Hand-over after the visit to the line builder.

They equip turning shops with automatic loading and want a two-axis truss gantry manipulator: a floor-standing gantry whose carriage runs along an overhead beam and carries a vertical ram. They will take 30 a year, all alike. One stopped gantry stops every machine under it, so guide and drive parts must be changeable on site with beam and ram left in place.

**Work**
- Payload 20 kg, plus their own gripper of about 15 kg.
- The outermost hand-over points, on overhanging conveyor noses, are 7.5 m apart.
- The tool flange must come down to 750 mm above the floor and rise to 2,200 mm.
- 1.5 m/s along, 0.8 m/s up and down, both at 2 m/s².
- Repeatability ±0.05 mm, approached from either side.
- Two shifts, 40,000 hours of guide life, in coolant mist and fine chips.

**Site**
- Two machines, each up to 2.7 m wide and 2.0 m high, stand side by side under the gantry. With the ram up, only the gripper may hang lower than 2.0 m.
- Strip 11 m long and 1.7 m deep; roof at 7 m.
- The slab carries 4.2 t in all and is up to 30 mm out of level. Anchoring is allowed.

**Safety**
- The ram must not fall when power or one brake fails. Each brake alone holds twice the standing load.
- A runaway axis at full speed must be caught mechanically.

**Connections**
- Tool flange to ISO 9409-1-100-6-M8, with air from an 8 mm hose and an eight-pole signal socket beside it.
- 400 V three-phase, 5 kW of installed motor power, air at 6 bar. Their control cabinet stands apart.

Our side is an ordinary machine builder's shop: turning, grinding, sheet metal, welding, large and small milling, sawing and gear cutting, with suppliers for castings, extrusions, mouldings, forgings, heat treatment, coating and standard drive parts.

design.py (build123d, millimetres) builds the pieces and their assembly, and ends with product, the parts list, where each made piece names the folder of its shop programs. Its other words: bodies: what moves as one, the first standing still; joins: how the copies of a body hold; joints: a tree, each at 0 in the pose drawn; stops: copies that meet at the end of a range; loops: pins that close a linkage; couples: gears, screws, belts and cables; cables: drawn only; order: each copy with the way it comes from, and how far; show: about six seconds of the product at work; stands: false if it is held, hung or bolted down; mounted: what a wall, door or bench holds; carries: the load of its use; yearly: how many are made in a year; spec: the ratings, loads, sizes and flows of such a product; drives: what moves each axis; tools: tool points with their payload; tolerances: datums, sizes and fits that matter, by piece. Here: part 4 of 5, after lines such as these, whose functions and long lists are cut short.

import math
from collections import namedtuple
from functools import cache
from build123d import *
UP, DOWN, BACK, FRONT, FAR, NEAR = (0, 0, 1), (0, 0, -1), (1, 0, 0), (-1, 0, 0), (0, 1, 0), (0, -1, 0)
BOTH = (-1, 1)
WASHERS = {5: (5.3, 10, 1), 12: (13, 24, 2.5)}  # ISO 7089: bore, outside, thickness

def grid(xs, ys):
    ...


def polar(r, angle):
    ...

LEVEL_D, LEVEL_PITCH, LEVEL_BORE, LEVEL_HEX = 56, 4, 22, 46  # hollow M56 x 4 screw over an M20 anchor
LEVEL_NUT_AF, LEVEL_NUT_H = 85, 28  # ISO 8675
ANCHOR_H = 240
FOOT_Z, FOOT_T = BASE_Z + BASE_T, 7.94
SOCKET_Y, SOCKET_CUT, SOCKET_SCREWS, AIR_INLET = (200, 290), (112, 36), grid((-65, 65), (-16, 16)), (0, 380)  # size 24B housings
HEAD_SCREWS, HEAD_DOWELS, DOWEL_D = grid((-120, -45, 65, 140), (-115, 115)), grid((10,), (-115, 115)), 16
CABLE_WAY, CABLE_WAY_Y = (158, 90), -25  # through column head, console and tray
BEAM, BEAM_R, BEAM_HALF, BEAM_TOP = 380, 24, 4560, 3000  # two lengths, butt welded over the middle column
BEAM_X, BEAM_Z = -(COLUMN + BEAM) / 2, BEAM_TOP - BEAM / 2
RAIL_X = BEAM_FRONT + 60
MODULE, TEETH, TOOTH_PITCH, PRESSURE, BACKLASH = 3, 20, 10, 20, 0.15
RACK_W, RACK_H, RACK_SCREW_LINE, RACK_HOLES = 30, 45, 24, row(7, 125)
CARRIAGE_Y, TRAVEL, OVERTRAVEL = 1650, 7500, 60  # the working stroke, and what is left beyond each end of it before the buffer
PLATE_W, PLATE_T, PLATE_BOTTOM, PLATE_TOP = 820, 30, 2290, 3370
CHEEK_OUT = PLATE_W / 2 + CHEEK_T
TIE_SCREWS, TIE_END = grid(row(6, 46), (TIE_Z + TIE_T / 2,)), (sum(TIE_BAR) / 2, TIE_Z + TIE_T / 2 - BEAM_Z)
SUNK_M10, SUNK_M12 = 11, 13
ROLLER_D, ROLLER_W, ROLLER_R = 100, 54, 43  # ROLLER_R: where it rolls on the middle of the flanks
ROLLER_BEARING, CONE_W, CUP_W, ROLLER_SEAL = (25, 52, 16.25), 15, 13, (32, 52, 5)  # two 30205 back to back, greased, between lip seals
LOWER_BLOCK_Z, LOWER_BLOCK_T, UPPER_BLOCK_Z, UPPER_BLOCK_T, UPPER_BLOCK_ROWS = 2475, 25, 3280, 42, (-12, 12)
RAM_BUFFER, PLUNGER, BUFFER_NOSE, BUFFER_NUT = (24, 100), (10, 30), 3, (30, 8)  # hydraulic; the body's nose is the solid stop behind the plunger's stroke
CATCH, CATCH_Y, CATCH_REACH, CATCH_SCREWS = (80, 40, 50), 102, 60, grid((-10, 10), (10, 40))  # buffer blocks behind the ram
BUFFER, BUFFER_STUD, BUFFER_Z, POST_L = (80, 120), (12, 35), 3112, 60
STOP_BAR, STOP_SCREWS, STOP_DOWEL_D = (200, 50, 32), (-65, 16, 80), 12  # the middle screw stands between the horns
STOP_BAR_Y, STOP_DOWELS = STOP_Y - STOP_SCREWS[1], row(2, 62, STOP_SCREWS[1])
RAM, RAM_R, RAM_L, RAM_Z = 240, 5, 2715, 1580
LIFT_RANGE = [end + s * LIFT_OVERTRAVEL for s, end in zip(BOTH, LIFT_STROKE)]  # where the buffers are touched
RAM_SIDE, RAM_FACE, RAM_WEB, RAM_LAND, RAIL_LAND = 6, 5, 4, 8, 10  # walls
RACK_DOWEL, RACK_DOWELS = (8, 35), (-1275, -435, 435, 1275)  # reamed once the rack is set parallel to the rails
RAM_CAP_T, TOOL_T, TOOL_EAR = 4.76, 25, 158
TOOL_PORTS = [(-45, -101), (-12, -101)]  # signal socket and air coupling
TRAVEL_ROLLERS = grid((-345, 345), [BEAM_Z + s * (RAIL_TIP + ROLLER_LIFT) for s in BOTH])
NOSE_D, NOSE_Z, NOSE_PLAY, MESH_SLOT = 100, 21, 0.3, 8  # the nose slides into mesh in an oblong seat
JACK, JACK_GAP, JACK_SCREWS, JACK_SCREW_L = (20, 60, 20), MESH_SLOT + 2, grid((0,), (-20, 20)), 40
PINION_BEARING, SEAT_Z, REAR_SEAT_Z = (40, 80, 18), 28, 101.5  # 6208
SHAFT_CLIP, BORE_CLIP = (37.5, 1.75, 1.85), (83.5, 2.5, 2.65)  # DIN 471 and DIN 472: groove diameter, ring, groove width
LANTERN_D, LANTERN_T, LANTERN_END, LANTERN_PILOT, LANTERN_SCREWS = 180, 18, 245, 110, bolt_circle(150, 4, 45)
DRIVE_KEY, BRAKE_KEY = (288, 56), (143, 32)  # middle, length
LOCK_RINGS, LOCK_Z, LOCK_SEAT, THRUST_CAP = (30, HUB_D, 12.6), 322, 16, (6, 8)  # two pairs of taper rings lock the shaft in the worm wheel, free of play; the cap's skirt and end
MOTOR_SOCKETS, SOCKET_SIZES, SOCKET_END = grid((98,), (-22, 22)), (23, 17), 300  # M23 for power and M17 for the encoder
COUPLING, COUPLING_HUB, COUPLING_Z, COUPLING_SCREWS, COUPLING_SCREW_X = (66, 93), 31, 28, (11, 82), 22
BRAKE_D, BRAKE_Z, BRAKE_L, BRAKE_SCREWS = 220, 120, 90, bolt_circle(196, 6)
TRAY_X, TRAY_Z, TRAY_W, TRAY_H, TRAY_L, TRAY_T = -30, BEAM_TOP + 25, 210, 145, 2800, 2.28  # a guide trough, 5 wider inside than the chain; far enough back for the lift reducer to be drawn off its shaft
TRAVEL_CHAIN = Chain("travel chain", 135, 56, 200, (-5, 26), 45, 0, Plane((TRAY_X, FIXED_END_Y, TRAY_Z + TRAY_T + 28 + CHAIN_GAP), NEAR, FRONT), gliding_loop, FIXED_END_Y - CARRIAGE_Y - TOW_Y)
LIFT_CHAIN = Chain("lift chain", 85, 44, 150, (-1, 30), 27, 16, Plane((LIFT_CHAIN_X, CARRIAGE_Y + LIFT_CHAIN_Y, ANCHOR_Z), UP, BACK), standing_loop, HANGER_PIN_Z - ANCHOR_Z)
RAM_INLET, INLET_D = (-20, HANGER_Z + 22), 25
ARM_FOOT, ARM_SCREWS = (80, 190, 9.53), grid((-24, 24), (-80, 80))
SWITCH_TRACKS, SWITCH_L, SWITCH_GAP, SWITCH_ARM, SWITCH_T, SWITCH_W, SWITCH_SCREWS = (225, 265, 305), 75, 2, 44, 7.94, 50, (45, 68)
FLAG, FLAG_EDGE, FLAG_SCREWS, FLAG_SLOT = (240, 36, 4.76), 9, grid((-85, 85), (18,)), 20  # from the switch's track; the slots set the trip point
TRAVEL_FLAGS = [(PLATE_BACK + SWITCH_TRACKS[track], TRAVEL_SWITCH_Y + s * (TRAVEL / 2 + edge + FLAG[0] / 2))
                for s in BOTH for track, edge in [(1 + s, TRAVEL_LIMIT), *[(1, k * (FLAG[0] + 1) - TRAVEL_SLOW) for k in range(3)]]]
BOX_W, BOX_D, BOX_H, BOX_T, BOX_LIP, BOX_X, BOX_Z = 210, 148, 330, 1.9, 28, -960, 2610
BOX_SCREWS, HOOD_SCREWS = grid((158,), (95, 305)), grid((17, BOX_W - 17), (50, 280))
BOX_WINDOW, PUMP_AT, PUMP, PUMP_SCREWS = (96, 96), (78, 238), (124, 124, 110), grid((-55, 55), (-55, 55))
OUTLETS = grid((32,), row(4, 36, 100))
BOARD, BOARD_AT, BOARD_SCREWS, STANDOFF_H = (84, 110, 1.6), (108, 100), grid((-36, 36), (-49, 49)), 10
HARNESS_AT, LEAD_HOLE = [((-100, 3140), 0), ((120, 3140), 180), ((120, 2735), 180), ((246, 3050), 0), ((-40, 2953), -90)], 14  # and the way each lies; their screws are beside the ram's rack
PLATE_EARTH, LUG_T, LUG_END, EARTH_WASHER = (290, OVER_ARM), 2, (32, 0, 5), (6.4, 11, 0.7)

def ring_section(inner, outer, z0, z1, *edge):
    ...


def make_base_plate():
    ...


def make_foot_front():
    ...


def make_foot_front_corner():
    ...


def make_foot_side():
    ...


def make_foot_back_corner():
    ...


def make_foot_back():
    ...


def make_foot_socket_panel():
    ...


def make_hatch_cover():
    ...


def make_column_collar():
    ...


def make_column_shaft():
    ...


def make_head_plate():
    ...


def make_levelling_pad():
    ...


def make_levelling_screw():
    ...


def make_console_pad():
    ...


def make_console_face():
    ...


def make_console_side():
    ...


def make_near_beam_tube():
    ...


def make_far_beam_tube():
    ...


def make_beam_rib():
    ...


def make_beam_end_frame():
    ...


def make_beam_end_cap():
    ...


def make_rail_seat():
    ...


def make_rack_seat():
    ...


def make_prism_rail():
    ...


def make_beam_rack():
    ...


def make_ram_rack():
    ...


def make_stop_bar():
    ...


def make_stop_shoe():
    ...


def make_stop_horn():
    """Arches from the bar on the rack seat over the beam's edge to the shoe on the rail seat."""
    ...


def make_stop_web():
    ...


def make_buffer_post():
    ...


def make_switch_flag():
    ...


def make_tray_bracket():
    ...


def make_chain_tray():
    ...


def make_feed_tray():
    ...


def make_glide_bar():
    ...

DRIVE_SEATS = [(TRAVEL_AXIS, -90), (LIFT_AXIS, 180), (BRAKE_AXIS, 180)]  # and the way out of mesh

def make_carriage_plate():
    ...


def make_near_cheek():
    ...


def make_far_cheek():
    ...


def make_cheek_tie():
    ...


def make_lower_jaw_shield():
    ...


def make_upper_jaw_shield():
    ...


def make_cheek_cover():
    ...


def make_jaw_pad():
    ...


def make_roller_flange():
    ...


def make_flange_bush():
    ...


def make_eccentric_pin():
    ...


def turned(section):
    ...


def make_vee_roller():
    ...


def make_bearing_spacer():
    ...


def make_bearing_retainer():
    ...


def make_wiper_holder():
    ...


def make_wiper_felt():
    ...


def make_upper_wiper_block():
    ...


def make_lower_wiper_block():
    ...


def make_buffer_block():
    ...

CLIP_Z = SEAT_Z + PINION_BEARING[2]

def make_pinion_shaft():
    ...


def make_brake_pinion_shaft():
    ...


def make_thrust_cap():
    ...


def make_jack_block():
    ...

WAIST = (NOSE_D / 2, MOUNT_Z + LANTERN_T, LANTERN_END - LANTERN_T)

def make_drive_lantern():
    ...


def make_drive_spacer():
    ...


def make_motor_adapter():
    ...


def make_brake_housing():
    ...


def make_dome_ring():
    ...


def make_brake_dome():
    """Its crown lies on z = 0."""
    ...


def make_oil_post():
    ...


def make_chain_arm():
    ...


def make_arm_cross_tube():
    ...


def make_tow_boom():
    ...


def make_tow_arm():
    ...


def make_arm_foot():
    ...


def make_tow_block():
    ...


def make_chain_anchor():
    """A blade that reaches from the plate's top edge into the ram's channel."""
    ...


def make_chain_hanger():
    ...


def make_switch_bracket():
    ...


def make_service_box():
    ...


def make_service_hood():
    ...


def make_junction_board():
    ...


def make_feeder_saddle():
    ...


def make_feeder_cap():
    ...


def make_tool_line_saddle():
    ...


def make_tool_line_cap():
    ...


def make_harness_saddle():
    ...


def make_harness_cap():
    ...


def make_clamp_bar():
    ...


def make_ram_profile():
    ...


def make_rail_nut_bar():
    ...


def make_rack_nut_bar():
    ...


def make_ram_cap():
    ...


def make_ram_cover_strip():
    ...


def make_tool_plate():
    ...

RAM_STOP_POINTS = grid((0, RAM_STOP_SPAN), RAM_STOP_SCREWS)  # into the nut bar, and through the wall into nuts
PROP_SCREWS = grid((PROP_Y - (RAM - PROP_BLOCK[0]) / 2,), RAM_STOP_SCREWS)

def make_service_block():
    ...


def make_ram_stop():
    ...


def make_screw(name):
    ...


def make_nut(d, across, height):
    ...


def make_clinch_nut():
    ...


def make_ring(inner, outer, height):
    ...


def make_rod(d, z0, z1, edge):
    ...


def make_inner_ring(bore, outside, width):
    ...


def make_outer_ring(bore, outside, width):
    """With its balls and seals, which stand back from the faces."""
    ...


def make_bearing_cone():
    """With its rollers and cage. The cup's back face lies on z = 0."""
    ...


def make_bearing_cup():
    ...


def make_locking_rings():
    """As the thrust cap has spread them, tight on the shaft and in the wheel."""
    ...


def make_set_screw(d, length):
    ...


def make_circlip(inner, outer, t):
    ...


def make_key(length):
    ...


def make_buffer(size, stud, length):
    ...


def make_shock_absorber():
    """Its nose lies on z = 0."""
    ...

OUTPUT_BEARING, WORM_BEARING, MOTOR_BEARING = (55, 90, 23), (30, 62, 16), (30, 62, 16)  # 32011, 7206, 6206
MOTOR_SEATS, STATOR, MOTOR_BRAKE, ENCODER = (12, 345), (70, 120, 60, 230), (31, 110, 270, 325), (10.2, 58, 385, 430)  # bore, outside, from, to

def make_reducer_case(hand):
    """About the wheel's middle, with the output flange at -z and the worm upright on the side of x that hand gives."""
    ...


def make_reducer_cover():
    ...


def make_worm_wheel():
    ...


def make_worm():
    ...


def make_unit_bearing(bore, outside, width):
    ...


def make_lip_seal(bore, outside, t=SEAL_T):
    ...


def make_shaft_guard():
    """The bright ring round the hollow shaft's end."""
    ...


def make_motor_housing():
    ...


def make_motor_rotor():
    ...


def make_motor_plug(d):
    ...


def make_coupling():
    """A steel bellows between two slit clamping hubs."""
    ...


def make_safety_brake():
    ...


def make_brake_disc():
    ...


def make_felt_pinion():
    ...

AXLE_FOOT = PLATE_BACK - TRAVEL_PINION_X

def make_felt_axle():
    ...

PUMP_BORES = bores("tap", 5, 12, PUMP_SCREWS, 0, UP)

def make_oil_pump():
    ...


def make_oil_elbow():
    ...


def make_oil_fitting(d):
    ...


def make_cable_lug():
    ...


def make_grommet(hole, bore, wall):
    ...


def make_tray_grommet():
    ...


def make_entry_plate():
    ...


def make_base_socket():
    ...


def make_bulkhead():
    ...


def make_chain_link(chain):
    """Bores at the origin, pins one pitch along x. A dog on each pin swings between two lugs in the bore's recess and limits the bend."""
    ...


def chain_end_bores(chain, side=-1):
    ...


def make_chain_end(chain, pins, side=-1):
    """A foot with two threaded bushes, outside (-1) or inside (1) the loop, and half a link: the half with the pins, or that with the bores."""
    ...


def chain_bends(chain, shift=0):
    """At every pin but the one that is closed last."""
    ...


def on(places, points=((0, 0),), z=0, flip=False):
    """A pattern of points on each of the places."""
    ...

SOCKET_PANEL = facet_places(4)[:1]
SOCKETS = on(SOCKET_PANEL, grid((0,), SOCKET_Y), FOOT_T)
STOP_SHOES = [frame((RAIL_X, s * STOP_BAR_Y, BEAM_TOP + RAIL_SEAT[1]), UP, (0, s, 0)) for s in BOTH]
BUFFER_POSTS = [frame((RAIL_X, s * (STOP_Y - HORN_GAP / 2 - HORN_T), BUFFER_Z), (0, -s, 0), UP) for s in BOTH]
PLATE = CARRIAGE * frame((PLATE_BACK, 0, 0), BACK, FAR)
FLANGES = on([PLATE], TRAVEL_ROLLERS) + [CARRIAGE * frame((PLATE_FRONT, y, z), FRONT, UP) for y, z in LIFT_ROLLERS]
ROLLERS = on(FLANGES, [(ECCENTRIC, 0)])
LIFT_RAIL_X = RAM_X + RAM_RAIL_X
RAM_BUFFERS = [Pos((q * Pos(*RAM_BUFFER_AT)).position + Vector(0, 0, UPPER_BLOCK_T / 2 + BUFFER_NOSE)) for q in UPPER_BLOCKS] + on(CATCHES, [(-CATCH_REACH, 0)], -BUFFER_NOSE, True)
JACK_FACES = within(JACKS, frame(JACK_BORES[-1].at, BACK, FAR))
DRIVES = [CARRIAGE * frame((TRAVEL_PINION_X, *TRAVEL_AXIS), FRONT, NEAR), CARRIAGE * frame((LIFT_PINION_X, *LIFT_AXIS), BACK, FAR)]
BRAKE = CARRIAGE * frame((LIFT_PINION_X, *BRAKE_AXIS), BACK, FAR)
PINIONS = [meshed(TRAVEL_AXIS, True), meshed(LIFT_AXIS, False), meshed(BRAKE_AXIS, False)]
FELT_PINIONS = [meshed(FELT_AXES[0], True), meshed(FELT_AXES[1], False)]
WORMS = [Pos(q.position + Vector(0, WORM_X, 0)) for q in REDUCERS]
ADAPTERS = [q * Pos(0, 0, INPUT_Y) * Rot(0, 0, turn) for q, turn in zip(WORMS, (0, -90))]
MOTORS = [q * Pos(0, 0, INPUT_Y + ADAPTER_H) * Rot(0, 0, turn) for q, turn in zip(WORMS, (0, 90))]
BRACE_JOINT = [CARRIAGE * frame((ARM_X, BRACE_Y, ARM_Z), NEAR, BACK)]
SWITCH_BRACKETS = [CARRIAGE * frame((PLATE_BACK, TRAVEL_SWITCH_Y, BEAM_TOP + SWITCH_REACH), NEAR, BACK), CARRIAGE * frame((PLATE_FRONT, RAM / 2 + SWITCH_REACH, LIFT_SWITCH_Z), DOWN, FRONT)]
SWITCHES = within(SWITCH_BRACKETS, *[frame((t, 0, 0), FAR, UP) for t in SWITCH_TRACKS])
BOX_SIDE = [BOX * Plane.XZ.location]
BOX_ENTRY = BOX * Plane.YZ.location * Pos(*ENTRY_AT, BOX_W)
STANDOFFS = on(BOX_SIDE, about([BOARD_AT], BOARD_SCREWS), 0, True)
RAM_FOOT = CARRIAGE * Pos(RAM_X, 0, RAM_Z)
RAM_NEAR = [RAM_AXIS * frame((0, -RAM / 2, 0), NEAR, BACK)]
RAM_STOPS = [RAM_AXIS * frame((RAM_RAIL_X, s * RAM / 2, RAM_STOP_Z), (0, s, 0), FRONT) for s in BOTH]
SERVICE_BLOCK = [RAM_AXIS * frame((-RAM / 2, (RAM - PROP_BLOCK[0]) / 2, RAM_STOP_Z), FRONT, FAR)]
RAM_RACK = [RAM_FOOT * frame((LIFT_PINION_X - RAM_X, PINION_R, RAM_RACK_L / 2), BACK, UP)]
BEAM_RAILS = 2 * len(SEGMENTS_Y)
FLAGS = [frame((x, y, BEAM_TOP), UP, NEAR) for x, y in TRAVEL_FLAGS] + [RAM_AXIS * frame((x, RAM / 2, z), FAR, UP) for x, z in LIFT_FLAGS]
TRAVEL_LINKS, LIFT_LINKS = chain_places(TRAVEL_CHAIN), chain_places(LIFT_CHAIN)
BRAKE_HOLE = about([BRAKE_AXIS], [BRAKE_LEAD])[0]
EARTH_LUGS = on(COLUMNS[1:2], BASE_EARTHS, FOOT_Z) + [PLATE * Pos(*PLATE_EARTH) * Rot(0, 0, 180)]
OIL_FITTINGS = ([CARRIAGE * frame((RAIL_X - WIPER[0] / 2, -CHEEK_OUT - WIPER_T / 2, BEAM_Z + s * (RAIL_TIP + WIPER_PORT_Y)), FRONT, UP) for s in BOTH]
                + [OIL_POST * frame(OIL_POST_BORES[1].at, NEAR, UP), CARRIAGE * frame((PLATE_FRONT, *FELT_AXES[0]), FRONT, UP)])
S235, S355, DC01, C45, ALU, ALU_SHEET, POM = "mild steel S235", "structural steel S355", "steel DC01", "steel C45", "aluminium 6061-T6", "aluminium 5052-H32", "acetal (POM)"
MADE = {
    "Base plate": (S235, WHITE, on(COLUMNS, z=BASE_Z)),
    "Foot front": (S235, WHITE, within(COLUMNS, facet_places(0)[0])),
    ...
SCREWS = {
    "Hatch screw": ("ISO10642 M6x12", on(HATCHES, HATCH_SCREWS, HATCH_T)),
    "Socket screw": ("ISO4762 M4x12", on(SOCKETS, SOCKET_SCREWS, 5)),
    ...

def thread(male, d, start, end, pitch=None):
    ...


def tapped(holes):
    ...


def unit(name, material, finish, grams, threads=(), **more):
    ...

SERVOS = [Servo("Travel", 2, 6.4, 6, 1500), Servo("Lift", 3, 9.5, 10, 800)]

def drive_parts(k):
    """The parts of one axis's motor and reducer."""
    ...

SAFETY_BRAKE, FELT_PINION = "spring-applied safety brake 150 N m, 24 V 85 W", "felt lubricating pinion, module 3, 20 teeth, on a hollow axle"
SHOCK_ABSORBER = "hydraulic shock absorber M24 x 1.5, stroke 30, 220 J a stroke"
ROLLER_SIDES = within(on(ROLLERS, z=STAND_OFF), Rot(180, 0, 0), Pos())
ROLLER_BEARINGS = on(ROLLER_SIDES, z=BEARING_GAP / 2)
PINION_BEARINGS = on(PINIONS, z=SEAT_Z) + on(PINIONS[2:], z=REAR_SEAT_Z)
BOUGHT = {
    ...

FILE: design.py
    "Stop dowel": ({"bought": f"ISO2338 {STOP_DOWEL_D}x40"}, on(STOP_SHOES, grid(STOP_DOWELS, (0,)), -18)),
    "Power socket": (unit("heavy-duty connector, bulkhead housing 24B with keyed modules, 690 V 40 A, and earth contact", "aluminium A380", "grey paint", 350), SOCKETS[:1]),
    "Signal socket": (unit("heavy-duty connector, bulkhead housing 24B with keyed 64-pole insert, 250 V 10 A", "aluminium A380", "grey paint", 350), SOCKETS[1:]),
    "Earth lug": (unit("crimped ring lug M6, 10 mm2", "copper", "nickel", 8), EARTH_LUGS),
    "Earth toothed washer": (unit("toothed lock washer DIN 6797 A M6", "spring steel", "zinc steel", 0.3), on(EARTH_LUGS, z=LUG_T)),
    "Tray grommet": (unit("edge grommet strip for 2.3 mm sheet", "rubber EPDM", "black rubber", 20), [Pos(TRAY_X, CABLE_WAY_Y, TRAY_Z + TRAY_T)]),
    "Ram grommet": (unit("grommet for a 25 mm hole", "rubber EPDM", "black rubber", 4), on(RAM_NEAR, [RAM_INLET])),
    "Air coupling": (unit("bulkhead air coupling M16 x 1.5 for 8 mm hose", "brass C360", "nickel", 35, [thread(True, 16, 0, -12)]), on(SOCKET_PANEL, [AIR_INLET], FOOT_T) + on([RAM_FOOT], TOOL_PORTS[1:], -TOOL_T, True)),
    "Tool socket": (unit("M12 socket, 8 poles, 24 V 2 A, bulkhead M16 x 1.5", "brass C360", "nickel", 25, [thread(True, 16, 0, -12)]), on([RAM_FOOT], TOOL_PORTS[:1], -TOOL_T, True)),
    "Post stud": ({"bought": "ROD M12x35"}, on(BUFFER_POSTS, z=17)),
    "End buffer": (unit("cellular polyurethane buffer 80 x 120, stud M12 x 35", "TPU", "#0c7420 plastic", 480, [thread(True, BUFFER_STUD[0], 0, -BUFFER_STUD[1])]), on(BUFFER_POSTS, z=POST_L)),
    "Ram buffer": (unit(SHOCK_ABSORBER, C45, "blackened steel", 260, [thread(True, RAM_BUFFER[0], 0, -RAM_BUFFER[1])]), RAM_BUFFERS),
    "Ram buffer plunger": (unit(SHOCK_ABSORBER, C45, "chrome", 40), RAM_BUFFERS),
    "Ram buffer nut": (unit("lock nut M24 x 1.5, 30 across flats", C45, "blackened steel", 20, [thread(False, RAM_BUFFER[0], 0, BUFFER_NUT[1])]),
                       on(RAM_BUFFERS[:2], z=-BUFFER_NOSE - UPPER_BLOCK_T, flip=True) + on(RAM_BUFFERS[2:], z=-BUFFER_NOSE - CATCH[2], flip=True)),
    "Roller bearing inner": (unit("taper roller bearing 30205", "bearing steel 100Cr6", "steel", 100), ROLLER_BEARINGS),
    "Roller bearing outer": (unit("taper roller bearing 30205", "bearing steel 100Cr6", "steel", 50), ROLLER_BEARINGS),
    "Roller seal": (unit("lip seal 32 x 52 x 5", "rubber NBR", "black rubber", 10), on(ROLLER_SIDES, z=ROLLER_W / 2 - ROLLER_SEAL[2])),
    "Pinion bearing inner": (unit("ball bearing 6208-2RS", "bearing steel 100Cr6", "steel", 120), PINION_BEARINGS),
    "Pinion bearing outer": (unit("ball bearing 6208-2RS", "bearing steel 100Cr6", "steel", 250), PINION_BEARINGS),
    "Shaft circlip": (unit("circlip DIN 471 40 x 1.75", "spring steel", "blackened steel", 6, flexible=True), on(PINIONS, z=CLIP_Z)),
    "Bore circlip": (unit("circlip DIN 472 80 x 2.5", "spring steel", "blackened steel", 22, flexible=True), on(PINIONS, z=SEAT_Z - BORE_CLIP[1])),
    "Drive key": (unit("parallel key DIN 6885 A 10 x 8 x 56", C45, "steel", 34), on(PINIONS[:2], z=DRIVE_KEY[0])),
    "Brake key": (unit("parallel key DIN 6885 A 10 x 8 x 32", C45, "steel", 19), on(PINIONS[2:], z=BRAKE_KEY[0])),
    "Locking rings": (unit("two taper locking elements 30 x 35 x 6.3", "spring steel", "steel", 25), on(PINIONS[:2], z=LOCK_Z)),
    "Housing washer": ({"bought": "ISO7089 M12"}, on(DRIVES, LANTERN_SCREWS, WAIST[1]) + on([BRAKE], LANTERN_SCREWS, BRAKE_Z - SUNK_M12 - WASHERS[12][2])),
    "Tie washer": ({"bought": "ISO7089 M12"}, on([PLATE], TIE_SCREWS, -PLATE_T, True)),
    "Jack screw": ({"bought": f"ISO4026 M8x{JACK_SCREW_L}"}, on(JACK_FACES, z=JACK_SCREW_L - JACK[0] - JACK_GAP)),
    "Jack nut": ({"bought": "ISO4032 M8"}, JACK_FACES),
    "Brace nut": ({"bought": "ISO4032 M8"}, on(BRACE_JOINT, ARM_SCREWS, -ARM_FOOT[2], True)),
    **drive_parts(0),
    **drive_parts(1),
    "Bellows coupling": (unit("bellows coupling 60 N m with clamping hubs, bores 24", ALU, "aluminium", 600, [thread(False, 8, (COUPLING_SCREW_X, -1, z), (COUPLING_SCREW_X, -20, z)) for z in COUPLING_SCREWS]), on(ADAPTERS, z=COUPLING_Z)),
    "Motor plug": (unit("keyed M23 power plug, 8 poles, 630 V 28 A", "zinc", "black plastic", 120, [thread(False, SOCKET_SIZES[0], 0, 12, 1)]), on(MOTORS, MOTOR_SOCKETS[:1], SOCKET_END)),
    "Encoder plug": (unit("keyed M17 signal plug, 17 poles, shielded, 60 V 3 A", "zinc", "black plastic", 60, [thread(False, SOCKET_SIZES[1], 0, 12, 1)]), on(MOTORS, MOTOR_SOCKETS[1:], SOCKET_END)),
    "Safety brake": (unit(SAFETY_BRAKE, C45, "blackened steel", 16000), on([BRAKE], z=BRAKE_Z)),
    "Safety brake disc": (unit(SAFETY_BRAKE, C45, "steel", 1800), on(PINIONS[2:], z=BRAKE_Z)),
    "Felt pinion": (unit(FELT_PINION, "felt", "grey felt", 35), FELT_PINIONS),
    "Felt pinion axle": (unit(FELT_PINION, C45, "zinc steel", 60, [thread(True, 10, AXLE_FOOT, AXLE_FOOT - 16)]), on(FELT_PINIONS, flip=True)),
    "Oil pump": (unit("cartridge oil pump 24 V 6 W, four outlets", "PA6-GF30", "black plastic", 1100, tapped(PUMP_BORES)), on(BOX_SIDE, [PUMP_AT], -BOX_T, True)),
    "Oil elbow": (unit("bulkhead push-in elbow M12 x 1 for 4 mm tube", POM, "white plastic", 20, [thread(True, 12, 0, -14, 1)]), on(BOX_SIDE, OUTLETS)),
    "Oil fitting": (unit("push-in fitting M5 for 4 mm tube", "brass C360", "nickel", 5, [thread(True, 5, 0, -10)]), OIL_FITTINGS[:3]),
    "Axle oil fitting": (unit("push-in fitting M10 for 4 mm tube", "brass C360", "nickel", 15, [thread(True, 10, 0, -10)]), OIL_FITTINGS[3:]),
    "Plate grommet": (unit("sleeve grommet for a 14 mm hole", "rubber EPDM", "black rubber", 4), on([PLATE], [BRAKE_HOLE], -PLATE_T, True)),
    "Elbow nut": ({"bought": "ISO4035 M12x1"}, on(BOX_SIDE, OUTLETS, -BOX_T, True)),
    "Cable grommet": (unit("snap-in cable entry grommet, eight ways", "rubber NBR", "black rubber", 70), [BOX_ENTRY]),
    "Board standoff": ({"bought": f"STANDOFF M3x{STANDOFF_H}"}, STANDOFFS),
    "Hood nut": ({"bought": "CLINCH M5"}, on(BOX_SIDE, HOOD_SCREWS, BOX_T - BOX_D)),
    "Proximity switch": (unit("inductive proximity switch M12 x 1, PNP, 24 V, range 4 mm", "brass C360", "nickel", 35, [thread(True, 12, -SWITCH_ARM, SWITCH_L - SWITCH_ARM, 1)]), SWITCHES),
    "Switch nut": ({"bought": "ISO4035 M12x1"}, on(SWITCHES, z=SWITCH_T) + on(SWITCHES, flip=True)),
    "Service block nut": ({"bought": "ISO4032 M10"}, on(SERVICE_BLOCK, PROP_SCREWS, -RAM_FACE, True)),
    "Ram stop nut": ({"bought": "ISO4032 M10"}, on(RAM_STOPS, RAM_STOP_POINTS[2:], -RAM_SIDE, True)),
    "Rack dowel": ({"bought": "ISO2338 {}x{}".format(*RACK_DOWEL)}, on(RAM_RACK, grid(RACK_DOWELS, (-RACK_SCREW_LINE,)), -RACK_W / 2 - RAM_LAND)),
    "Flag washer": ({"bought": "ISO7089 M5"}, on(FLAGS, FLAG_SCREWS, FLAG[2])),
    "Travel chain link": (unit("gliding energy chain link 56 x 200, pitch 135, R300, back stop at 5 degrees", "PA6-GF30", "black plastic", 320), TRAVEL_LINKS[1:-1]),
    "Travel chain fixed end": (unit("energy chain bracket 56 x 200 with pins", "PA6-GF30", "black plastic", 200, tapped(chain_end_bores(TRAVEL_CHAIN))), TRAVEL_LINKS[:1]),
    "Travel chain moving end": (unit("energy chain bracket 56 x 200 with bores", "PA6-GF30", "black plastic", 200, tapped(chain_end_bores(TRAVEL_CHAIN, 1))), TRAVEL_LINKS[-1:]),
    "Lift chain link": (unit("energy chain link 44 x 150, pitch 85, R165", "PA6-GF30", "black plastic", 150), LIFT_LINKS[1:-1]),
    "Lift chain fixed end": (unit("energy chain bracket 44 x 150 with pins", "PA6-GF30", "black plastic", 120, tapped(chain_end_bores(LIFT_CHAIN))), LIFT_LINKS[:1]),
    "Lift chain moving end": (unit("energy chain bracket 44 x 150 with bores", "PA6-GF30", "black plastic", 120, tapped(chain_end_bores(LIFT_CHAIN))), LIFT_LINKS[-1:]),
}
PLACES = {name: entry[-1] for table in (MADE, SCREWS, BOUGHT) for name, entry in table.items()}


def placed(name, piece):
    return [place * piece for place in PLACES[name]]


def screws(name):
    return placed(name, make_screw(SCREWS[name][0]))


if __name__ == "__main__":
    assembly = Compound(children=[
        *placed("Base plate", make_base_plate()),  # Base plate
        *placed("Foot front", make_foot_front()),  # Foot front
        *placed("Foot front corner", make_foot_front_corner()),  # Foot front corner
        *placed("Foot side", make_foot_side()),  # Foot side
        *placed("Foot back corner", make_foot_back_corner()),  # Foot back corner
        *placed("Foot back", make_foot_back()),  # Foot back
        *placed("Foot socket panel", make_foot_socket_panel()),  # Foot socket panel
        *placed("Hatch cover", make_hatch_cover()),  # Hatch cover
        *placed("Column collar", make_column_collar()),  # Column collar
        *placed("Column shaft", make_column_shaft()),  # Column shaft
        *placed("Head plate", make_head_plate()),  # Head plate
        *placed("Levelling pad", make_levelling_pad()),  # Levelling pad
        *placed("Levelling screw", make_levelling_screw()),  # Levelling screw
        *placed("Console pad", make_console_pad()),  # Console pad
        *placed("Console face", make_console_face()),  # Console face
        *placed("Console side", make_console_side()),  # Console side
        *placed("Near beam tube", make_near_beam_tube()),  # Near beam tube
        *placed("Far beam tube", make_far_beam_tube()),  # Far beam tube
        *placed("Beam rib", make_beam_rib()),  # Beam rib
        *placed("Beam end frame", make_beam_end_frame()),  # Beam end frame
        *placed("Beam end cap", make_beam_end_cap()),  # Beam end cap
        *placed("Rail seat", make_rail_seat()),  # Rail seat
        *placed("Rack seat", make_rack_seat()),  # Rack seat
        *placed("Prism rail", make_prism_rail()),  # Prism rail
        *placed("Beam rack", make_beam_rack()),  # Beam rack
        *placed("Stop bar", make_stop_bar()),  # Stop bar
        *placed("Stop shoe", make_stop_shoe()),  # Stop shoe
        *placed("Stop web", make_stop_web()),  # Stop web
        *placed("Stop horn", make_stop_horn()),  # Stop horn
        *placed("Buffer post", make_buffer_post()),  # Buffer post
        *placed("Switch flag", make_switch_flag()),  # Switch flag
        *placed("Tray bracket", make_tray_bracket()),  # Tray bracket
        *placed("Chain tray", make_chain_tray()),  # Chain tray
        *placed("Feed tray", make_feed_tray()),  # Feed tray
        *placed("Glide bar", make_glide_bar()),  # Glide bar
        *placed("Carriage plate", make_carriage_plate()),  # Carriage plate
        *placed("Near cheek", make_near_cheek()),  # Near cheek
        *placed("Far cheek", make_far_cheek()),  # Far cheek
        *placed("Cheek tie", make_cheek_tie()),  # Cheek tie
        *placed("Cheek cover", make_cheek_cover()),  # Cheek cover
        *placed("Lower jaw shield", make_lower_jaw_shield()),  # Lower jaw shield
        *placed("Upper jaw shield", make_upper_jaw_shield()),  # Upper jaw shield
        *placed("Jaw pad", make_jaw_pad()),  # Jaw pad
        *placed("Roller flange", make_roller_flange()),  # Roller flange
        *placed("Flange bush", make_flange_bush()),  # Flange bush
        *placed("Eccentric pin", make_eccentric_pin()),  # Eccentric pin
        *placed("Vee roller", make_vee_roller()),  # Vee roller
        *placed("Bearing spacer", make_bearing_spacer()),  # Bearing spacer
        *placed("Bearing retainer", make_bearing_retainer()),  # Bearing retainer
        *placed("Wiper holder", make_wiper_holder()),  # Wiper holder
        *placed("Wiper felt", make_wiper_felt()),  # Wiper felt
        *placed("Upper wiper block", make_upper_wiper_block()),  # Upper wiper block
        *placed("Lower wiper block", make_lower_wiper_block()),  # Lower wiper block
        *placed("Buffer block", make_buffer_block()),  # Buffer block
        *placed("Pinion shaft", make_pinion_shaft()),  # Pinion shaft
        *placed("Brake pinion shaft", make_brake_pinion_shaft()),  # Brake pinion shaft
        *placed("Thrust cap", make_thrust_cap()),  # Thrust cap
        *placed("Drive lantern", make_drive_lantern()),  # Drive lantern
        *placed("Drive spacer", make_drive_spacer()),  # Drive spacer
        *placed("Jack block", make_jack_block()),  # Jack block
        *placed("Motor adapter", make_motor_adapter()),  # Motor adapter
        *placed("Brake housing", make_brake_housing()),  # Brake housing
        *placed("Dome ring", make_dome_ring()),  # Dome ring
        *placed("Brake dome", make_brake_dome()),  # Brake dome
        *placed("Oil post", make_oil_post()),  # Oil post
        *placed("Chain arm", make_chain_arm()),  # Chain arm
        *placed("Arm cross tube", make_arm_cross_tube()),  # Arm cross tube
        *placed("Tow boom", make_tow_boom()),  # Tow boom
        *placed("Tow arm", make_tow_arm()),  # Tow arm
        *placed("Arm foot", make_arm_foot()),  # Arm foot
        *placed("Tow block", make_tow_block()),  # Tow block
        *placed("Chain anchor", make_chain_anchor()),  # Chain anchor
        *placed("Switch bracket", make_switch_bracket()),  # Switch bracket
        *placed("Service box", make_service_box()),  # Service box
        *placed("Service hood", make_service_hood()),  # Service hood
        *placed("Junction board", make_junction_board()),  # Junction board
        *placed("Ram profile", make_ram_profile()),  # Ram profile
        *placed("Ram rack", make_ram_rack()),  # Ram rack
        *placed("Rail nut bar", make_rail_nut_bar()),  # Rail nut bar
        *placed("Rack nut bar", make_rack_nut_bar()),  # Rack nut bar
        *placed("Ram cap", make_ram_cap()),  # Ram cap
        *placed("Tool plate", make_tool_plate()),  # Tool plate
        *placed("Ram stop", make_ram_stop()),  # Ram stop
        *placed("Service block", make_service_block()),  # Service block
        *placed("Ram cover strip", make_ram_cover_strip()),  # Ram cover strip
        *placed("Chain hanger", make_chain_hanger()),  # Chain hanger
        *placed("Feeder saddle", make_feeder_saddle()),  # Feeder saddle
        *placed("Feeder cap", make_feeder_cap()),  # Feeder cap
        *placed("Tool line saddle", make_tool_line_saddle()),  # Tool line saddle
        *placed("Tool line cap", make_tool_line_cap()),  # Tool line cap
        *placed("Harness saddle", make_harness_saddle()),  # Harness saddle
        *placed("Harness cap", make_harness_cap()),  # Harness cap
        *placed("Clamp bar", make_clamp_bar()),  # Clamp bar
        *placed("Anchor rod", make_rod(20, -ANCHOR_H, 0, 0.6)),  # Anchor rod
        *placed("Anchor washer", make_ring(21, 37, 3)),  # Anchor washer
        *placed("Anchor nut", make_nut(20, 30, 18)),  # Anchor nut
        *placed("Levelling nut", make_nut(LEVEL_D, LEVEL_NUT_AF, LEVEL_NUT_H)),  # Levelling nut
        *placed("Console dowel", make_rod(DOWEL_D, 0, 40, 1.6)),  # Console dowel
        *placed("Stop dowel", make_rod(STOP_DOWEL_D, 0, 40, 1.2)),  # Stop dowel
        *placed("Power socket", make_base_socket()),  # Power socket
        *placed("Signal socket", make_base_socket()),  # Signal socket
        *placed("Earth lug", make_cable_lug()),  # Earth lug
        *placed("Earth toothed washer", make_ring(*EARTH_WASHER)),  # Earth toothed washer
        *placed("Tray grommet", make_tray_grommet()),  # Tray grommet
        *placed("Ram grommet", make_grommet(INLET_D, 20, RAM_SIDE)),  # Ram grommet
        *placed("Air coupling", make_bulkhead()),  # Air coupling
        *placed("Tool socket", make_bulkhead()),  # Tool socket
        *placed("Post stud", make_rod(BUFFER_STUD[0], -BUFFER_STUD[1], 0, 0.6)),  # Post stud
        *placed("End buffer", make_buffer(BUFFER, *BUFFER_STUD)),  # End buffer
        *placed("Ram buffer", make_shock_absorber()),  # Ram buffer
        *placed("Ram buffer plunger", make_rod(PLUNGER[0], -PLUNGER[1], PLUNGER[1], 0.5)),  # Ram buffer plunger
        *placed("Ram buffer nut", make_nut(RAM_BUFFER[0], *BUFFER_NUT)),  # Ram buffer nut
        *placed("Roller bearing inner", make_bearing_cone()),  # Roller bearing inner
        *placed("Roller bearing outer", make_bearing_cup()),  # Roller bearing outer
        *placed("Roller seal", make_lip_seal(*ROLLER_SEAL)),  # Roller seal
        *placed("Pinion bearing inner", make_inner_ring(*PINION_BEARING)),  # Pinion bearing inner
        *placed("Pinion bearing outer", make_outer_ring(*PINION_BEARING)),  # Pinion bearing outer
        *placed("Shaft circlip", make_circlip(SHAFT_CLIP[0], 46.5, SHAFT_CLIP[1])),  # Shaft circlip
        *placed("Bore circlip", make_circlip(72, BORE_CLIP[0], BORE_CLIP[1])),  # Bore circlip
        *placed("Drive key", make_key(DRIVE_KEY[1])),  # Drive key
        *placed("Brake key", make_key(BRAKE_KEY[1])),  # Brake key
        *placed("Locking rings", make_locking_rings()),  # Locking rings
        *placed("Housing washer", make_ring(*WASHERS[12])),  # Housing washer
        *placed("Tie washer", make_ring(*WASHERS[12])),  # Tie washer
        *placed("Jack screw", make_set_screw(8, JACK_SCREW_L)),  # Jack screw
        *placed("Jack nut", make_nut(8, 13, 6.8)),  # Jack nut
        *placed("Brace nut", make_nut(8, 13, 6.8)),  # Brace nut
        *placed("Travel reducer case", make_reducer_case(-1)),  # Travel reducer case
        *placed("Travel reducer cover", make_reducer_cover()),  # Travel reducer cover
        *placed("Travel reducer guard ring", make_shaft_guard()),  # Travel reducer guard ring
        *placed("Travel reducer plug", make_rod(72.2, 0, 6, 0.5)),  # Travel reducer plug
        *placed("Travel worm wheel", make_worm_wheel()),  # Travel worm wheel
        *placed("Travel worm", make_worm()),  # Travel worm
        *placed("Travel wheel bearing", make_unit_bearing(*OUTPUT_BEARING)),  # Travel wheel bearing
        *placed("Travel worm bearing", make_unit_bearing(*WORM_BEARING)),  # Travel worm bearing
        *placed("Travel output seal", make_lip_seal(OUTPUT_BEARING[0], 80)),  # Travel output seal
        *placed("Travel input seal", make_lip_seal(WORM_BEARING[0], 52)),  # Travel input seal
        *placed("Travel motor housing", make_motor_housing()),  # Travel motor housing
        *placed("Travel motor stator", turned(ring_section(*STATOR))),  # Travel motor stator
        *placed("Travel motor rotor", make_motor_rotor()),  # Travel motor rotor
        *placed("Travel motor bearing", make_unit_bearing(*MOTOR_BEARING)),  # Travel motor bearing
        *placed("Travel motor brake", turned(ring_section(*MOTOR_BRAKE))),  # Travel motor brake
        *placed("Travel motor encoder", turned(ring_section(*ENCODER))),  # Travel motor encoder
        *placed("Lift reducer case", make_reducer_case(1)),  # Lift reducer case
        *placed("Lift reducer cover", make_reducer_cover()),  # Lift reducer cover
        *placed("Lift reducer guard ring", make_shaft_guard()),  # Lift reducer guard ring
        *placed("Lift reducer plug", make_rod(72.2, 0, 6, 0.5)),  # Lift reducer plug
        *placed("Lift worm wheel", make_worm_wheel()),  # Lift worm wheel
        *placed("Lift worm", make_worm()),  # Lift worm
        *placed("Lift wheel bearing", make_unit_bearing(*OUTPUT_BEARING)),  # Lift wheel bearing
        *placed("Lift worm bearing", make_unit_bearing(*WORM_BEARING)),  # Lift worm bearing
        *placed("Lift output seal", make_lip_seal(OUTPUT_BEARING[0], 80)),  # Lift output seal
        *placed("Lift input seal", make_lip_seal(WORM_BEARING[0], 52)),  # Lift input seal
        *placed("Lift motor housing", make_motor_housing()),  # Lift motor housing
        *placed("Lift motor stator", turned(ring_section(*STATOR))),  # Lift motor stator
        *placed("Lift motor rotor", make_motor_rotor()),  # Lift motor rotor
        *placed("Lift motor bearing", make_unit_bearing(*MOTOR_BEARING)),  # Lift motor bearing
        *placed("Lift motor brake", turned(ring_section(*MOTOR_BRAKE))),  # Lift motor brake
        *placed("Lift motor encoder", turned(ring_section(*ENCODER))),  # Lift motor encoder
        *placed("Bellows coupling", make_coupling()),  # Bellows coupling
        *placed("Motor plug", make_motor_plug(SOCKET_SIZES[0])),  # Motor plug
        *placed("Encoder plug", make_motor_plug(SOCKET_SIZES[1])),  # Encoder plug
        *placed("Safety brake", make_safety_brake()),  # Safety brake
        *placed("Safety brake disc", make_brake_disc()),  # Safety brake disc
        *placed("Felt pinion", make_felt_pinion()),  # Felt pinion
        *placed("Felt pinion axle", make_felt_axle()),  # Felt pinion axle
        *placed("Oil pump", make_oil_pump()),  # Oil pump
        *placed("Oil elbow", make_oil_elbow()),  # Oil elbow
        *placed("Oil fitting", make_oil_fitting(5)),  # Oil fitting
        *placed("Axle oil fitting", make_oil_fitting(10)),  # Axle oil fitting
        *placed("Plate grommet", make_grommet(LEAD_HOLE, 9, PLATE_T)),  # Plate grommet
        *placed("Elbow nut", make_nut(12, 18, 6)),  # Elbow nut
        *placed("Cable grommet", make_entry_plate()),  # Cable grommet
        *placed("Board standoff", make_ring(3, 4.2, STANDOFF_H)),  # Board standoff
        *placed("Hood nut", make_clinch_nut()),  # Hood nut
        *placed("Proximity switch", make_rod(12, -SWITCH_ARM, SWITCH_L - SWITCH_ARM, 0.5)),  # Proximity switch
        *placed("Switch nut", make_nut(12, 18, 6)),  # Switch nut
        *placed("Service block nut", make_nut(10, 16, 8.4)),  # Service block nut
        *placed("Ram stop nut", make_nut(10, 16, 8.4)),  # Ram stop nut
        *placed("Rack dowel", make_rod(RACK_DOWEL[0], 0, RACK_DOWEL[1], 0.8)),  # Rack dowel
        *placed("Flag washer", make_ring(*WASHERS[5])),  # Flag washer
        *placed("Travel chain link", make_chain_link(TRAVEL_CHAIN)),  # Travel chain link
        *placed("Travel chain fixed end", make_chain_end(TRAVEL_CHAIN, pins=True)),  # Travel chain fixed end
        *placed("Travel chain moving end", make_chain_end(TRAVEL_CHAIN, pins=False, side=1)),  # Travel chain moving end
        *placed("Lift chain link", make_chain_link(LIFT_CHAIN)),  # Lift chain link
        *placed("Lift chain fixed end", make_chain_end(LIFT_CHAIN, pins=True)),  # Lift chain fixed end
        *placed("Lift chain moving end", make_chain_end(LIFT_CHAIN, pins=False)),  # Lift chain moving end
        *screws("Hatch screw"),  # Hatch screw
        *screws("Socket screw"),  # Socket screw
        *screws("Console screw"),  # Console screw
        *screws("End cap screw"),  # End cap screw
        *screws("Beam rail screw"),  # Beam rail screw
        *screws("Ram rail screw"),  # Ram rail screw
        *screws("Beam rack screw"),  # Beam rack screw
        *screws("Ram rack screw"),  # Ram rack screw
        *screws("Stop screw"),  # Stop screw
        *screws("Flag screw"),  # Flag screw
        *screws("Tray screw"),  # Tray screw
        *screws("Glide screw"),  # Glide screw
        *screws("Fixed end screw"),  # Fixed end screw
        *screws("Tray saddle screw"),  # Tray saddle screw
        *screws("Earth screw"),  # Earth screw
        *screws("Cheek screw"),  # Cheek screw
        *screws("Tie screw"),  # Tie screw
        *screws("Shield screw"),  # Shield screw
        *screws("Blanking screw"),  # Blanking screw
        *screws("Jaw pad screw"),  # Jaw pad screw
        *screws("Tow saddle screw"),  # Tow saddle screw
        *screws("Boom saddle screw"),  # Boom saddle screw
        *screws("Anchor saddle screw"),  # Anchor saddle screw
        *screws("Harness screw"),  # Harness screw
        *screws("Cheek cover screw"),  # Cheek cover screw
        *screws("Flange screw"),  # Flange screw

        *screws("Eccentric screw"),  # Eccentric screw
        *screws("Retainer screw, thread lock"),  # Retainer screw, thread lock
        *screws("Wiper screw"),  # Wiper screw
        *screws("Block screw"),  # Block screw
        *screws("Travel lantern screw"),  # Travel lantern screw
        *screws("Lift lantern screw"),  # Lift lantern screw
        *screws("Jack block screw"),  # Jack block screw
        *screws("Reducer screw"),  # Reducer screw
        *screws("Thrust screw, thread lock"),  # Thrust screw, thread lock
        *screws("Reducer cover screw"),  # Reducer cover screw
        *screws("Adapter screw"),  # Adapter screw
        *screws("Coupling screw"),  # Coupling screw
        *screws("Motor screw"),  # Motor screw
        *screws("Brake housing screw"),  # Brake housing screw
        *screws("Brake screw"),  # Brake screw
        *screws("Ring screw"),  # Ring screw
        *screws("Dome screw, thread lock"),  # Dome screw, thread lock
        *screws("Arm screw"),  # Arm screw
        *screws("Brace screw"),  # Brace screw
        *screws("Tow screw"),  # Tow screw
        *screws("Anchor screw, thread lock"),  # Anchor screw, thread lock
        *screws("Anchor link screw"),  # Anchor link screw
        *screws("Switch bracket screw, thread lock"),  # Switch bracket screw, thread lock
        *screws("Box screw, thread lock"),  # Box screw, thread lock
        *screws("Pump screw"),  # Pump screw
        *screws("Board screw"),  # Board screw
        *screws("Hood screw"),  # Hood screw
        *screws("Ram cap screw, thread lock"),  # Ram cap screw, thread lock
        *screws("Tool plate screw"),  # Tool plate screw
        *screws("Ram stop screw"),  # Ram stop screw
        *screws("Service block screw"),  # Service block screw
        *screws("Strip screw"),  # Strip screw
        *screws("Hanger saddle screw"),  # Hanger saddle screw
        *screws("Hanger screw, thread lock"),  # Hanger screw, thread lock
        *screws("Hanger link screw, thread lock"),  # Hanger link screw, thread lock
    ])


# ---------------------------------------------------------------- bodies and joints
def copies(*pieces, start=0, stop=None, step=1):
    return [f"{name}-{k + 1}" for name in pieces for k in range(len(PLACES[name]))[start:stop:step]]


def share(k, count, *pieces):
    """The copies that belong to the k-th of so many like groups."""
    return [c for name in pieces for c in copies(name, start=k * len(PLACES[name]) // count, stop=(k + 1) * len(PLACES[name]) // count)]


def span(table, first, last):
    names = list(table)
    return names[names.index(first):names.index(last) + 1]


def place_of(copy):
    name, _, number = copy.rpartition("-")
    return PLACES[name][int(number) - 1]


def point(v):
    return [round(q, 3) + 0 for q in v]


def nearest(names, place):
    return min(names, key=lambda c: (place_of(c).position - place.position).length)


def hinge(name, place, axis=BACK, parent="carriage", **more):
    return {"name": name, "type": "hinge", "on": parent, "moves": name, "at": point(place.position), "axis": axis, **more}


RAILS_OF = {"travel": copies("Prism rail", stop=BEAM_RAILS), "lift": copies("Prism rail", start=BEAM_RAILS)}
RACKS_OF = {"travel": copies("Beam rack"), "lift": copies("Ram rack")}
FLAGS_OF = {axis: [copies(name, start=count * first, stop=count * last) for name, count in (("Switch flag", 1), ("Flag washer", 2), ("Flag screw", 2))]
            for axis, first, last in (("travel", 0, len(TRAVEL_FLAGS)), ("lift", len(TRAVEL_FLAGS), len(FLAGS)))}
TRAVEL_RANGE = [s * (TRAVEL / 2 + OVERTRAVEL) - CARRIAGE_Y for s in BOTH]
TURN_PER_MM = 360 / (TEETH * TOOTH_PITCH)

bodies = {"frame": [], "carriage": [],
          "ram": copies(*span(MADE, "Ram profile", "Chain hanger"), *span(SCREWS, "Ram cap screw, thread lock", "Hanger link screw, thread lock"),
                        "Ram rail screw", "Ram rack screw", "Service block nut", "Ram stop nut", "Rack dowel", "Ram grommet", "Tool socket", "Lift chain moving end")
          + RAILS_OF["lift"] + sum(FLAGS_OF["lift"], []) + share(1, 2, "Air coupling", "Tool line saddle", "Tool line cap")}
joints = [{"name": "travel", "type": "slide", "on": "frame", "moves": "carriage", "at": [RAIL_X, CARRIAGE_Y, BEAM_Z], "axis": FAR, "range": TRAVEL_RANGE},
          {"name": "lift", "type": "slide", "on": "carriage", "moves": "ram", "at": [LIFT_RAIL_X, CARRIAGE_Y, BEAM_Z], "axis": UP, "range": LIFT_RANGE}]
couples = []
for k, servo in enumerate(SERVOS):
    axis, n = servo.name.lower(), k + 1
    bodies[f"{axis} pinion"] = [f"Pinion shaft-{n}", f"Drive key-{n}", f"Shaft circlip-{n}", f"Pinion bearing inner-{n}", f"{servo.name} worm wheel-1", *share(k, 2, "Locking rings", "Thrust cap", "Thrust screw, thread lock")]
    bodies[f"{axis} rotor"] = [f"{servo.name} motor rotor-1", f"{servo.name} worm-1", *share(k, 2, "Bellows coupling", "Coupling screw")]
    bodies[f"{axis} oiler"] = [f"Felt pinion-{n}"]
    joints += [hinge(f"{axis} pinion", PINIONS[k]), hinge(f"{axis} rotor", WORMS[k], UP), hinge(f"{axis} oiler", FELT_PINIONS[k])]
    couples += [{"follows": f"{axis} pinion", "drive": axis, "ratio": TURN_PER_MM, "between": [f"Pinion shaft-{n}", nearest(RACKS_OF[axis], PINIONS[k])]},
                {"follows": f"{axis} rotor", "drive": f"{axis} pinion", "ratio": servo.ratio, "between": [f"{servo.name} worm-1", f"{servo.name} worm wheel-1"], "unit": True},
                {"follows": f"{axis} oiler", "drive": axis, "ratio": TURN_PER_MM, "between": [f"Felt pinion-{n}", nearest(RACKS_OF[axis], FELT_PINIONS[k])]}]
bodies["brake pinion"] = ["Brake pinion shaft-1", "Brake key-1", "Shaft circlip-3", "Pinion bearing inner-3", "Pinion bearing inner-4", "Safety brake disc-1"]
joints.append(hinge("brake pinion", PINIONS[2]))
couples.append({"follows": "brake pinion", "drive": "lift", "ratio": TURN_PER_MM, "between": ["Brake pinion shaft-1", nearest(RACKS_OF["lift"], PINIONS[2])]})
for k in range(len(ROLLERS)):
    axis = "travel" if k < len(TRAVEL_ROLLERS) else "lift"
    name = f"{axis} roller {k % 4 + 1}"
    bodies[name] = share(k, len(ROLLERS), "Vee roller", "Roller bearing outer", "Roller seal")
    joints.append(hinge(name, PLACES["Vee roller"][k]))
    couples.append({"follows": name, "drive": axis, "friction": True, "between": [f"Vee roller-{k + 1}", nearest(RAILS_OF[axis], PLACES["Vee roller"][k])]})

loops = []
for chain, places, first, last in ((TRAVEL_CHAIN, TRAVEL_LINKS, "frame", "carriage"), (LIFT_CHAIN, LIFT_LINKS, "carriage", "ram")):
    names = [first, *[f"{chain.name} {n + 1}" for n in range(chain.links)], last]
    for n, bend in enumerate(chain_bends(chain), 1):
        way = 1 if n <= chain.closing else -1
        least = -0.3 if names[n - way] in ("frame", "ram") else chain.bends[0]  # these links lie on the tray and the hanger
        bodies[names[n]] = [f"{chain.name.capitalize()} link-{n}"]
        joints.append(hinge(names[n], places[n + (way < 0)], point(chain.plane.z_dir * way), names[n - way], range=[round(least - bend, 2), round(chain.bends[1] - bend, 2)], limp=True))
    loops.append({"between": names[chain.closing:chain.closing + 2], "at": point(places[chain.closing + 1].position), "axis": point(chain.plane.z_dir)})

riding = copies(*span(MADE, "Carriage plate", "Junction board"), *span(SCREWS, "Cheek screw", "Hood screw"), *span(BOUGHT, "Ram buffer", "Switch nut")) + ["Travel chain moving end-1", "Lift chain fixed end-1"]
riding += copies("Harness saddle", "Harness cap", "Clamp bar") + copies("Feeder saddle", "Feeder cap", start=1) + ["Tool line saddle-1", "Tool line cap-1", "Earth lug-3", "Earth toothed washer-3", "Earth screw-3"]
bodies["carriage"] = [c for c in riding if not any(c in others for others in bodies.values())]

# ---------------------------------------------------------------- joins; all welds are MIG
joins = []


def join(how, first, *others):
    joins.extend([first, other, how] for other in others)


def foot_plates(k):
    """The eight plates of a foot, in order round it."""
    near, far = [[f"{name}-{2 * k + n}" for name in ("Foot front corner", "Foot side", "Foot back corner")] for n in (1, 2)]
    return [f"Foot front-{k + 1}", *near, ("Foot back-1", "Foot socket panel-1", "Foot back-2")[k], *far[::-1]]


TUBES = ["Near beam tube-1", "Far beam tube-1"]
for k in range(3):
    n, plates = k + 1, foot_plates(k)
    for a, b in zip(plates, plates[1:] + plates[:1]):
        join("weld", a, b, f"Base plate-{n}", f"Column collar-{n}")
    join("weld", f"Column shaft-{n}", f"Column collar-{n}", f"Head plate-{n}")
    join("weld", f"Console face-{n}", f"Console pad-{n}", *share(k, 3, "Console side"), *TUBES[k // 2:(k + 3) // 2])
    join("weld", f"Console pad-{n}", *share(k, 3, "Console side"))
    join("weld", f"Beam rib-{n}", TUBES[k // 2])
    join("press", f"Head plate-{n}", *share(k, 3, "Console dowel"))
join("weld", *TUBES)
for k, tube in enumerate(TUBES):
    join("weld", tube, *copies("Rail seat", "Rack seat"), *share(k, 2, "Beam end frame"), *[c for c in copies("Tray bracket") if place_of(c).position.Y * BOTH[k] > 0])
    for horn in share(k, 2, "Stop horn"):
        join("weld", horn, *share(k, 2, "Stop bar", "Stop shoe", "Stop web"))
    join("weld", f"Stop shoe-{k + 1}", *share(k, 2, "Stop web"))
    join("press", "Rail seat-2", *share(k, 2, "Stop dowel"))
    join("weld", f"Chain arm-{k + 1}", f"Arm foot-{k + 1}", ("Arm cross tube-1", "Tow boom-1")[k])
    join("press", f"Locking rings-{k + 1}", f"Pinion shaft-{k + 1}", f"{SERVOS[k].name} worm wheel-1")
    join("press", f"{SERVOS[k].name} reducer plug-1", f"{SERVOS[k].name} reducer guard ring-1")
    join("clamp", f"Bellows coupling-{k + 1}", f"{SERVOS[k].name} worm-1", f"{SERVOS[k].name} motor rotor-1")
join("weld", "Tow arm-1", "Tow boom-1", "Tow block-1", "Clamp bar-1")  # the mitre's bead is dressed flush under the bar
join("weld", "Tow boom-1", *copies("Clamp bar"))
join("weld", "Arm foot-3", "Arm cross tube-1")
join("weld", "Arm foot-4", "Chain arm-2")
join("press", "Ram profile-1", *copies("Rack dowel"))
for k in range(len(ROLLERS)):
    join("press", f"Vee roller-{k + 1}", *share(k, len(ROLLERS), "Roller bearing outer", "Roller seal"))
SPINDLES = [("Pinion shaft-1", "Drive key-1", "Drive lantern-1"), ("Pinion shaft-2", "Drive key-2", "Drive lantern-2"), ("Brake pinion shaft-1", "Brake key-1", "Brake housing-1")]
for n, (shaft, key, housing) in enumerate(SPINDLES, 1):
    join("press", shaft, key, f"Pinion bearing inner-{n}")
    join("snap", f"Shaft circlip-{n}", shaft)
    join("snap", f"Bore circlip-{n}", housing)
join("press", "Brake pinion shaft-1", "Pinion bearing inner-4")
join("press", "Service box-1", *copies("Board standoff", "Hood nut"))


# ---------------------------------------------------------------- order of assembly
def put(names, way, travel):
    return [{"put": [names] if isinstance(names, str) else names, "from": point(way), "travel": travel}]


def each(names, way, travel):
    return [step for name in names for step in put(name, way, travel)]


def axially(names, travel, sign=1):
    """Copies that come in along their own z axes; those that come the same way share a step."""
    ways = {}
    for name in names:
        ways.setdefault(tuple(point(place_of(name).z_axis.direction * sign)), []).append(name)
    return [step for way, group in ways.items() for step in put(group, way, travel)]


def screw_in(names, spare=15):
    return axially(names, int(SCREWS[names[0].rpartition("-")[0]][0].split("x")[1]) + spare)


def one_by_one(names):
    """Screws that are brought in from the side."""
    return [step for name in names for step in screw_in([name], 2)]


def group(name, steps, way=None, travel=None, path=None):
    return [{"group": name, "steps": steps}, {"put": ["@" + name], **({"path": path} if path else {"from": point(way), "travel": travel})}]


def threaded(names):
    """Chain links are snapped together and the chain is laid in."""
    return [{"put": [name], "in_place": "threaded"} for name in names]


def column_steps(k):
    n, nuts = k + 1, copies("Levelling nut")
    return group(f"column {n}", put(f"Base plate-{n}", UP, 50) + axially(foot_plates(k)[:5], 60) + axially(foot_plates(k)[5:], 60, -1)
                 + each([f"Column collar-{n}", f"Column shaft-{n}", f"Head plate-{n}"], UP, 60)
                 + put(share(k, 3, "Levelling screw"), DOWN, 200) + put(nuts[4 * k:4 * n], DOWN, 60) + put(nuts[12 + 4 * k:12 + 4 * n], UP, 120), UP, 300)


def beam_steps():
    steps = put(TUBES[0], UP, 50) + put("Beam rib-1", NEAR, 450) + put("Beam rib-2", FAR, 30) + put(TUBES[1], FAR, 50) + put("Beam rib-3", FAR, 450) + axially(copies("Beam end frame"), 30)
    steps += [step for c in copies("Rail seat", "Rack seat") for step in axially([c], 40)] + put(copies("Tray bracket"), UP, 50)
    steps += put(copies("Console face"), BACK, 50) + put(copies("Console pad"), DOWN, 50) + put(copies("Console side"), BACK, 400)
    return group("beam", steps, UP, 100)


def roller_steps(k):
    n, count = k + 1, len(ROLLERS)
    out = FLANGES[k].z_axis.direction
    first, second = zip(share(k, count, "Roller bearing inner"), share(k, count, "Roller bearing outer"))
    steps = (put(f"Vee roller-{n}", out, 60) + put(list(first), -out, 30) + put(f"Bearing spacer-{n}", out, 40) + put(list(second), out, 30) + axially(share(k, count, "Roller seal"), 15)
             + put(f"Eccentric pin-{n}", -out, 60) + put(f"Bearing retainer-{n}", out, 20) + screw_in([f"Retainer screw, thread lock-{n}"]))
    return group(f"roller {n}", steps, out, 60)


def wiper_steps(start, stop):
    return axially(copies("Wiper felt", start=start, stop=stop), 12) + axially(copies("Wiper holder", start=start, stop=stop), 12) + screw_in(copies("Wiper screw", start=2 * start, stop=2 * stop))


def lay(names, travel):
    """Rails or racks: every other length first."""
    return axially(names[::2], travel) + axially(names[1::2], travel)


def flag_steps(axis):
    flags, washers, fixings = FLAGS_OF[axis]
    return axially(flags, 20) + axially(washers, 20) + screw_in(fixings)


def ram_steps():
    steps = put("Ram profile-1", UP, 50) + put(copies("Rail nut bar", "Rack nut bar"), UP, RAM_L + 20)
    steps += lay(RAILS_OF["lift"], 30) + screw_in(copies("Ram rail screw"))
    steps += axially(RACKS_OF["lift"], 30) + screw_in(copies("Ram rack screw")) + axially(copies("Rack dowel"), 45) + flag_steps("lift")
    steps += axially(copies("Ram stop", "Service block", "Ram cover strip"), 30) + screw_in(copies("Ram stop screw", "Service block screw"))
    steps += axially(copies("Service block nut", "Ram stop nut"), 20) + screw_in(copies("Strip screw"))
    return group("ram", steps + put("Ram cap-1", UP, 20) + screw_in(copies("Ram cap screw, thread lock")), UP, PLATE_TOP - RAM_Z + 50)


def spindle_steps(k):
    """A pinion in its housing goes through the plate clear of the rack, and its jack screw pushes it into mesh."""
    n, (shaft, key, housing), out = k + 1, SPINDLES[k], PINIONS[k].z_axis.direction
    steps = (put(shaft, out, 50) + put([f"Pinion bearing inner-{n}", f"Pinion bearing outer-{n}"], out, 400) + put(f"Shaft circlip-{n}", out, 400)
             + put(housing, out, 400) + put(f"Bore circlip-{n}", -out, 60))
    steps += [put("Drive spacer-1", -out, 130), [], put(["Pinion bearing inner-4", "Pinion bearing outer-4"], out, 80)][k] + put(key, PINIONS[k].x_axis.direction, 20)
    return (group(f"spindle {n}", steps, path=[point((0, *polar(MESH_SLOT, DRIVE_SEATS[k][1]))), point(out * 150)])
            + axially([f"Jack screw-{n}"], 35) + axially([f"Jack nut-{n}"], 15) + each(share(k, 3, "Housing washer"), out, 10))


def drive_steps(k):
    """A reducer comes with its cover screws in, and the coupling's are tightened last, through the adapter's keyholes."""
    n, name, out = k + 1, SERVOS[k].name, DRIVES[k].z_axis.direction
    return (spindle_steps(k) + one_by_one(copies(f"{name} lantern screw"))
            + put(copies(*span(BOUGHT, f"{name} reducer case", f"{name} input seal")), out, 200) + one_by_one(share(k, 2, "Reducer screw")) + screw_in(share(k, 2, "Reducer cover screw"))
            + each([f"Locking rings-{n}", f"Thrust cap-{n}"], out, 135) + screw_in([f"Thrust screw, thread lock-{n}"], 105) + put(f"{name} reducer plug-1", out, 20)
            + put(f"Motor adapter-{n}", UP, 80) + screw_in(share(k, 2, "Adapter screw"))
            + group(f"coupling {n}", put(f"Bellows coupling-{n}", UP, 20) + screw_in(share(k, 2, "Coupling screw")), UP, 140)
            + put(copies(*span(BOUGHT, f"{name} motor housing", f"{name} motor encoder")), UP, 80) + screw_in(share(k, 2, "Motor screw")) + put(share(k, 2, "Motor plug", "Encoder plug"), DOWN, 30))


def box_steps():
    steps = put("Service box-1", UP, 20) + axially(copies("Board standoff"), 20, -1) + axially(copies("Hood nut", "Oil elbow", "Cable grommet"), 20) + axially(copies("Elbow nut"), 20)
    steps += [{"put": ["Oil pump-1"], "path": [[0, 5, 0], [0, 0, 180]]}] + screw_in(copies("Pump screw")) + put("Junction board-1", FAR, 170) + screw_in(copies("Board screw"))
    return group("service box", steps, FRONT, 250) + screw_in(copies("Box screw, thread lock")) + put("Service hood-1", FRONT, 250) + screw_in(copies("Hood screw"))


def switch_steps(k):
    nuts = copies("Switch nut")
    steps = put(f"Switch bracket-{k + 1}", UP, 20) + axially(share(k, 2, "Proximity switch"), 60) + axially(nuts[3 * k:3 * k + 3] + nuts[6 + 3 * k:9 + 3 * k], 50)
    return group(f"switches {k + 1}", steps, SWITCH_BRACKETS[k].x_axis.direction, 30) + one_by_one(share(k, 2, "Switch bracket screw, thread lock"))


def block_steps(k):
    block = copies("Lower wiper block", "Upper wiper block")[k]
    return group(f"wiper block {k + 1}", put(block, UP, 20) + wiper_steps(4 + k, 5 + k), FRONT, 40)


carriage = put("Carriage plate-1", UP, 50) + axially(copies("Roller flange"), 30) + axially(copies("Flange bush"), 45, -1) + screw_in(copies("Flange screw"))
carriage += [step for k in range(len(ROLLERS)) for step in roller_steps(k)] + screw_in(copies("Eccentric screw")) + [step for k in range(4) for step in block_steps(k)]
carriage += put(copies("Buffer block", "Oil post"), FRONT, 40) + screw_in(copies("Block screw")) + axially(copies("Ram buffer", "Ram buffer plunger"), 105)
carriage += axially(copies("Ram buffer nut"), 60) + axially(copies("Jack block"), 20) + screw_in(copies("Jack block screw")) + screw_in(copies("Blanking screw"))
carriage += switch_steps(0) + switch_steps(1) + put("Cheek tie-1", UP, 60) + axially(copies("Tie washer"), 20) + screw_in(copies("Tie screw"))
carriage += put("Near cheek-1", NEAR, 40) + put("Far cheek-1", FAR, 40) + screw_in(copies("Cheek screw")) + axially(copies("Cheek cover"), 20) + screw_in(copies("Cheek cover screw"))
carriage += [step for k in (0, 1) for step in put(share(k, 2, "Felt pinion", "Felt pinion axle"), -FELT_PINIONS[k].z_axis.direction, 25)] + box_steps()
carriage += [step for k, way in enumerate((NEAR, FAR)) for step in put(share(k, 2, "Lower jaw shield", "Upper jaw shield"), way, 20)] + screw_in(copies("Shield screw"))
carriage += axially(copies("Jaw pad"), 20) + screw_in(copies("Jaw pad screw")) + axially(["Oil fitting-3", "Axle oil fitting-1"], 15) + axially(copies("Plate grommet"), 40)
carriage += put(copies("Harness saddle"), FRONT, 20) + put(copies("Harness cap"), FRONT, 20) + screw_in(copies("Harness screw"))

order = put(copies("Anchor rod"), UP, 20) + put(copies("Levelling pad"), UP, 260) + [step for k in range(3) for step in column_steps(k)]
order += beam_steps() + put(copies("Console dowel"), UP, 50) + screw_in(copies("Console screw")) + put(copies("Anchor washer"), UP, 70) + put(copies("Anchor nut"), UP, 70)
order += lay(RAILS_OF["travel"], 30) + screw_in(copies("Beam rail screw")) + lay(RACKS_OF["travel"], 30) + screw_in(copies("Beam rack screw"))
order += flag_steps("travel")
order += group("carriage", carriage, FAR, BEAM_HALF - CARRIAGE_Y + CHEEK_OUT + 50) + wiper_steps(0, 4) + axially(copies("Oil fitting", stop=2), 12)
order += put(copies("Stop dowel"), UP, 30)
for k in (0, 1):
    order += group(f"end stop {k + 1}", put(share(k, 2, "Stop bar", "Stop shoe"), UP, 20) + put(share(k, 2, "Stop horn"), UP, 60) + put(share(k, 2, "Stop web"), UP, 110), UP, 300)
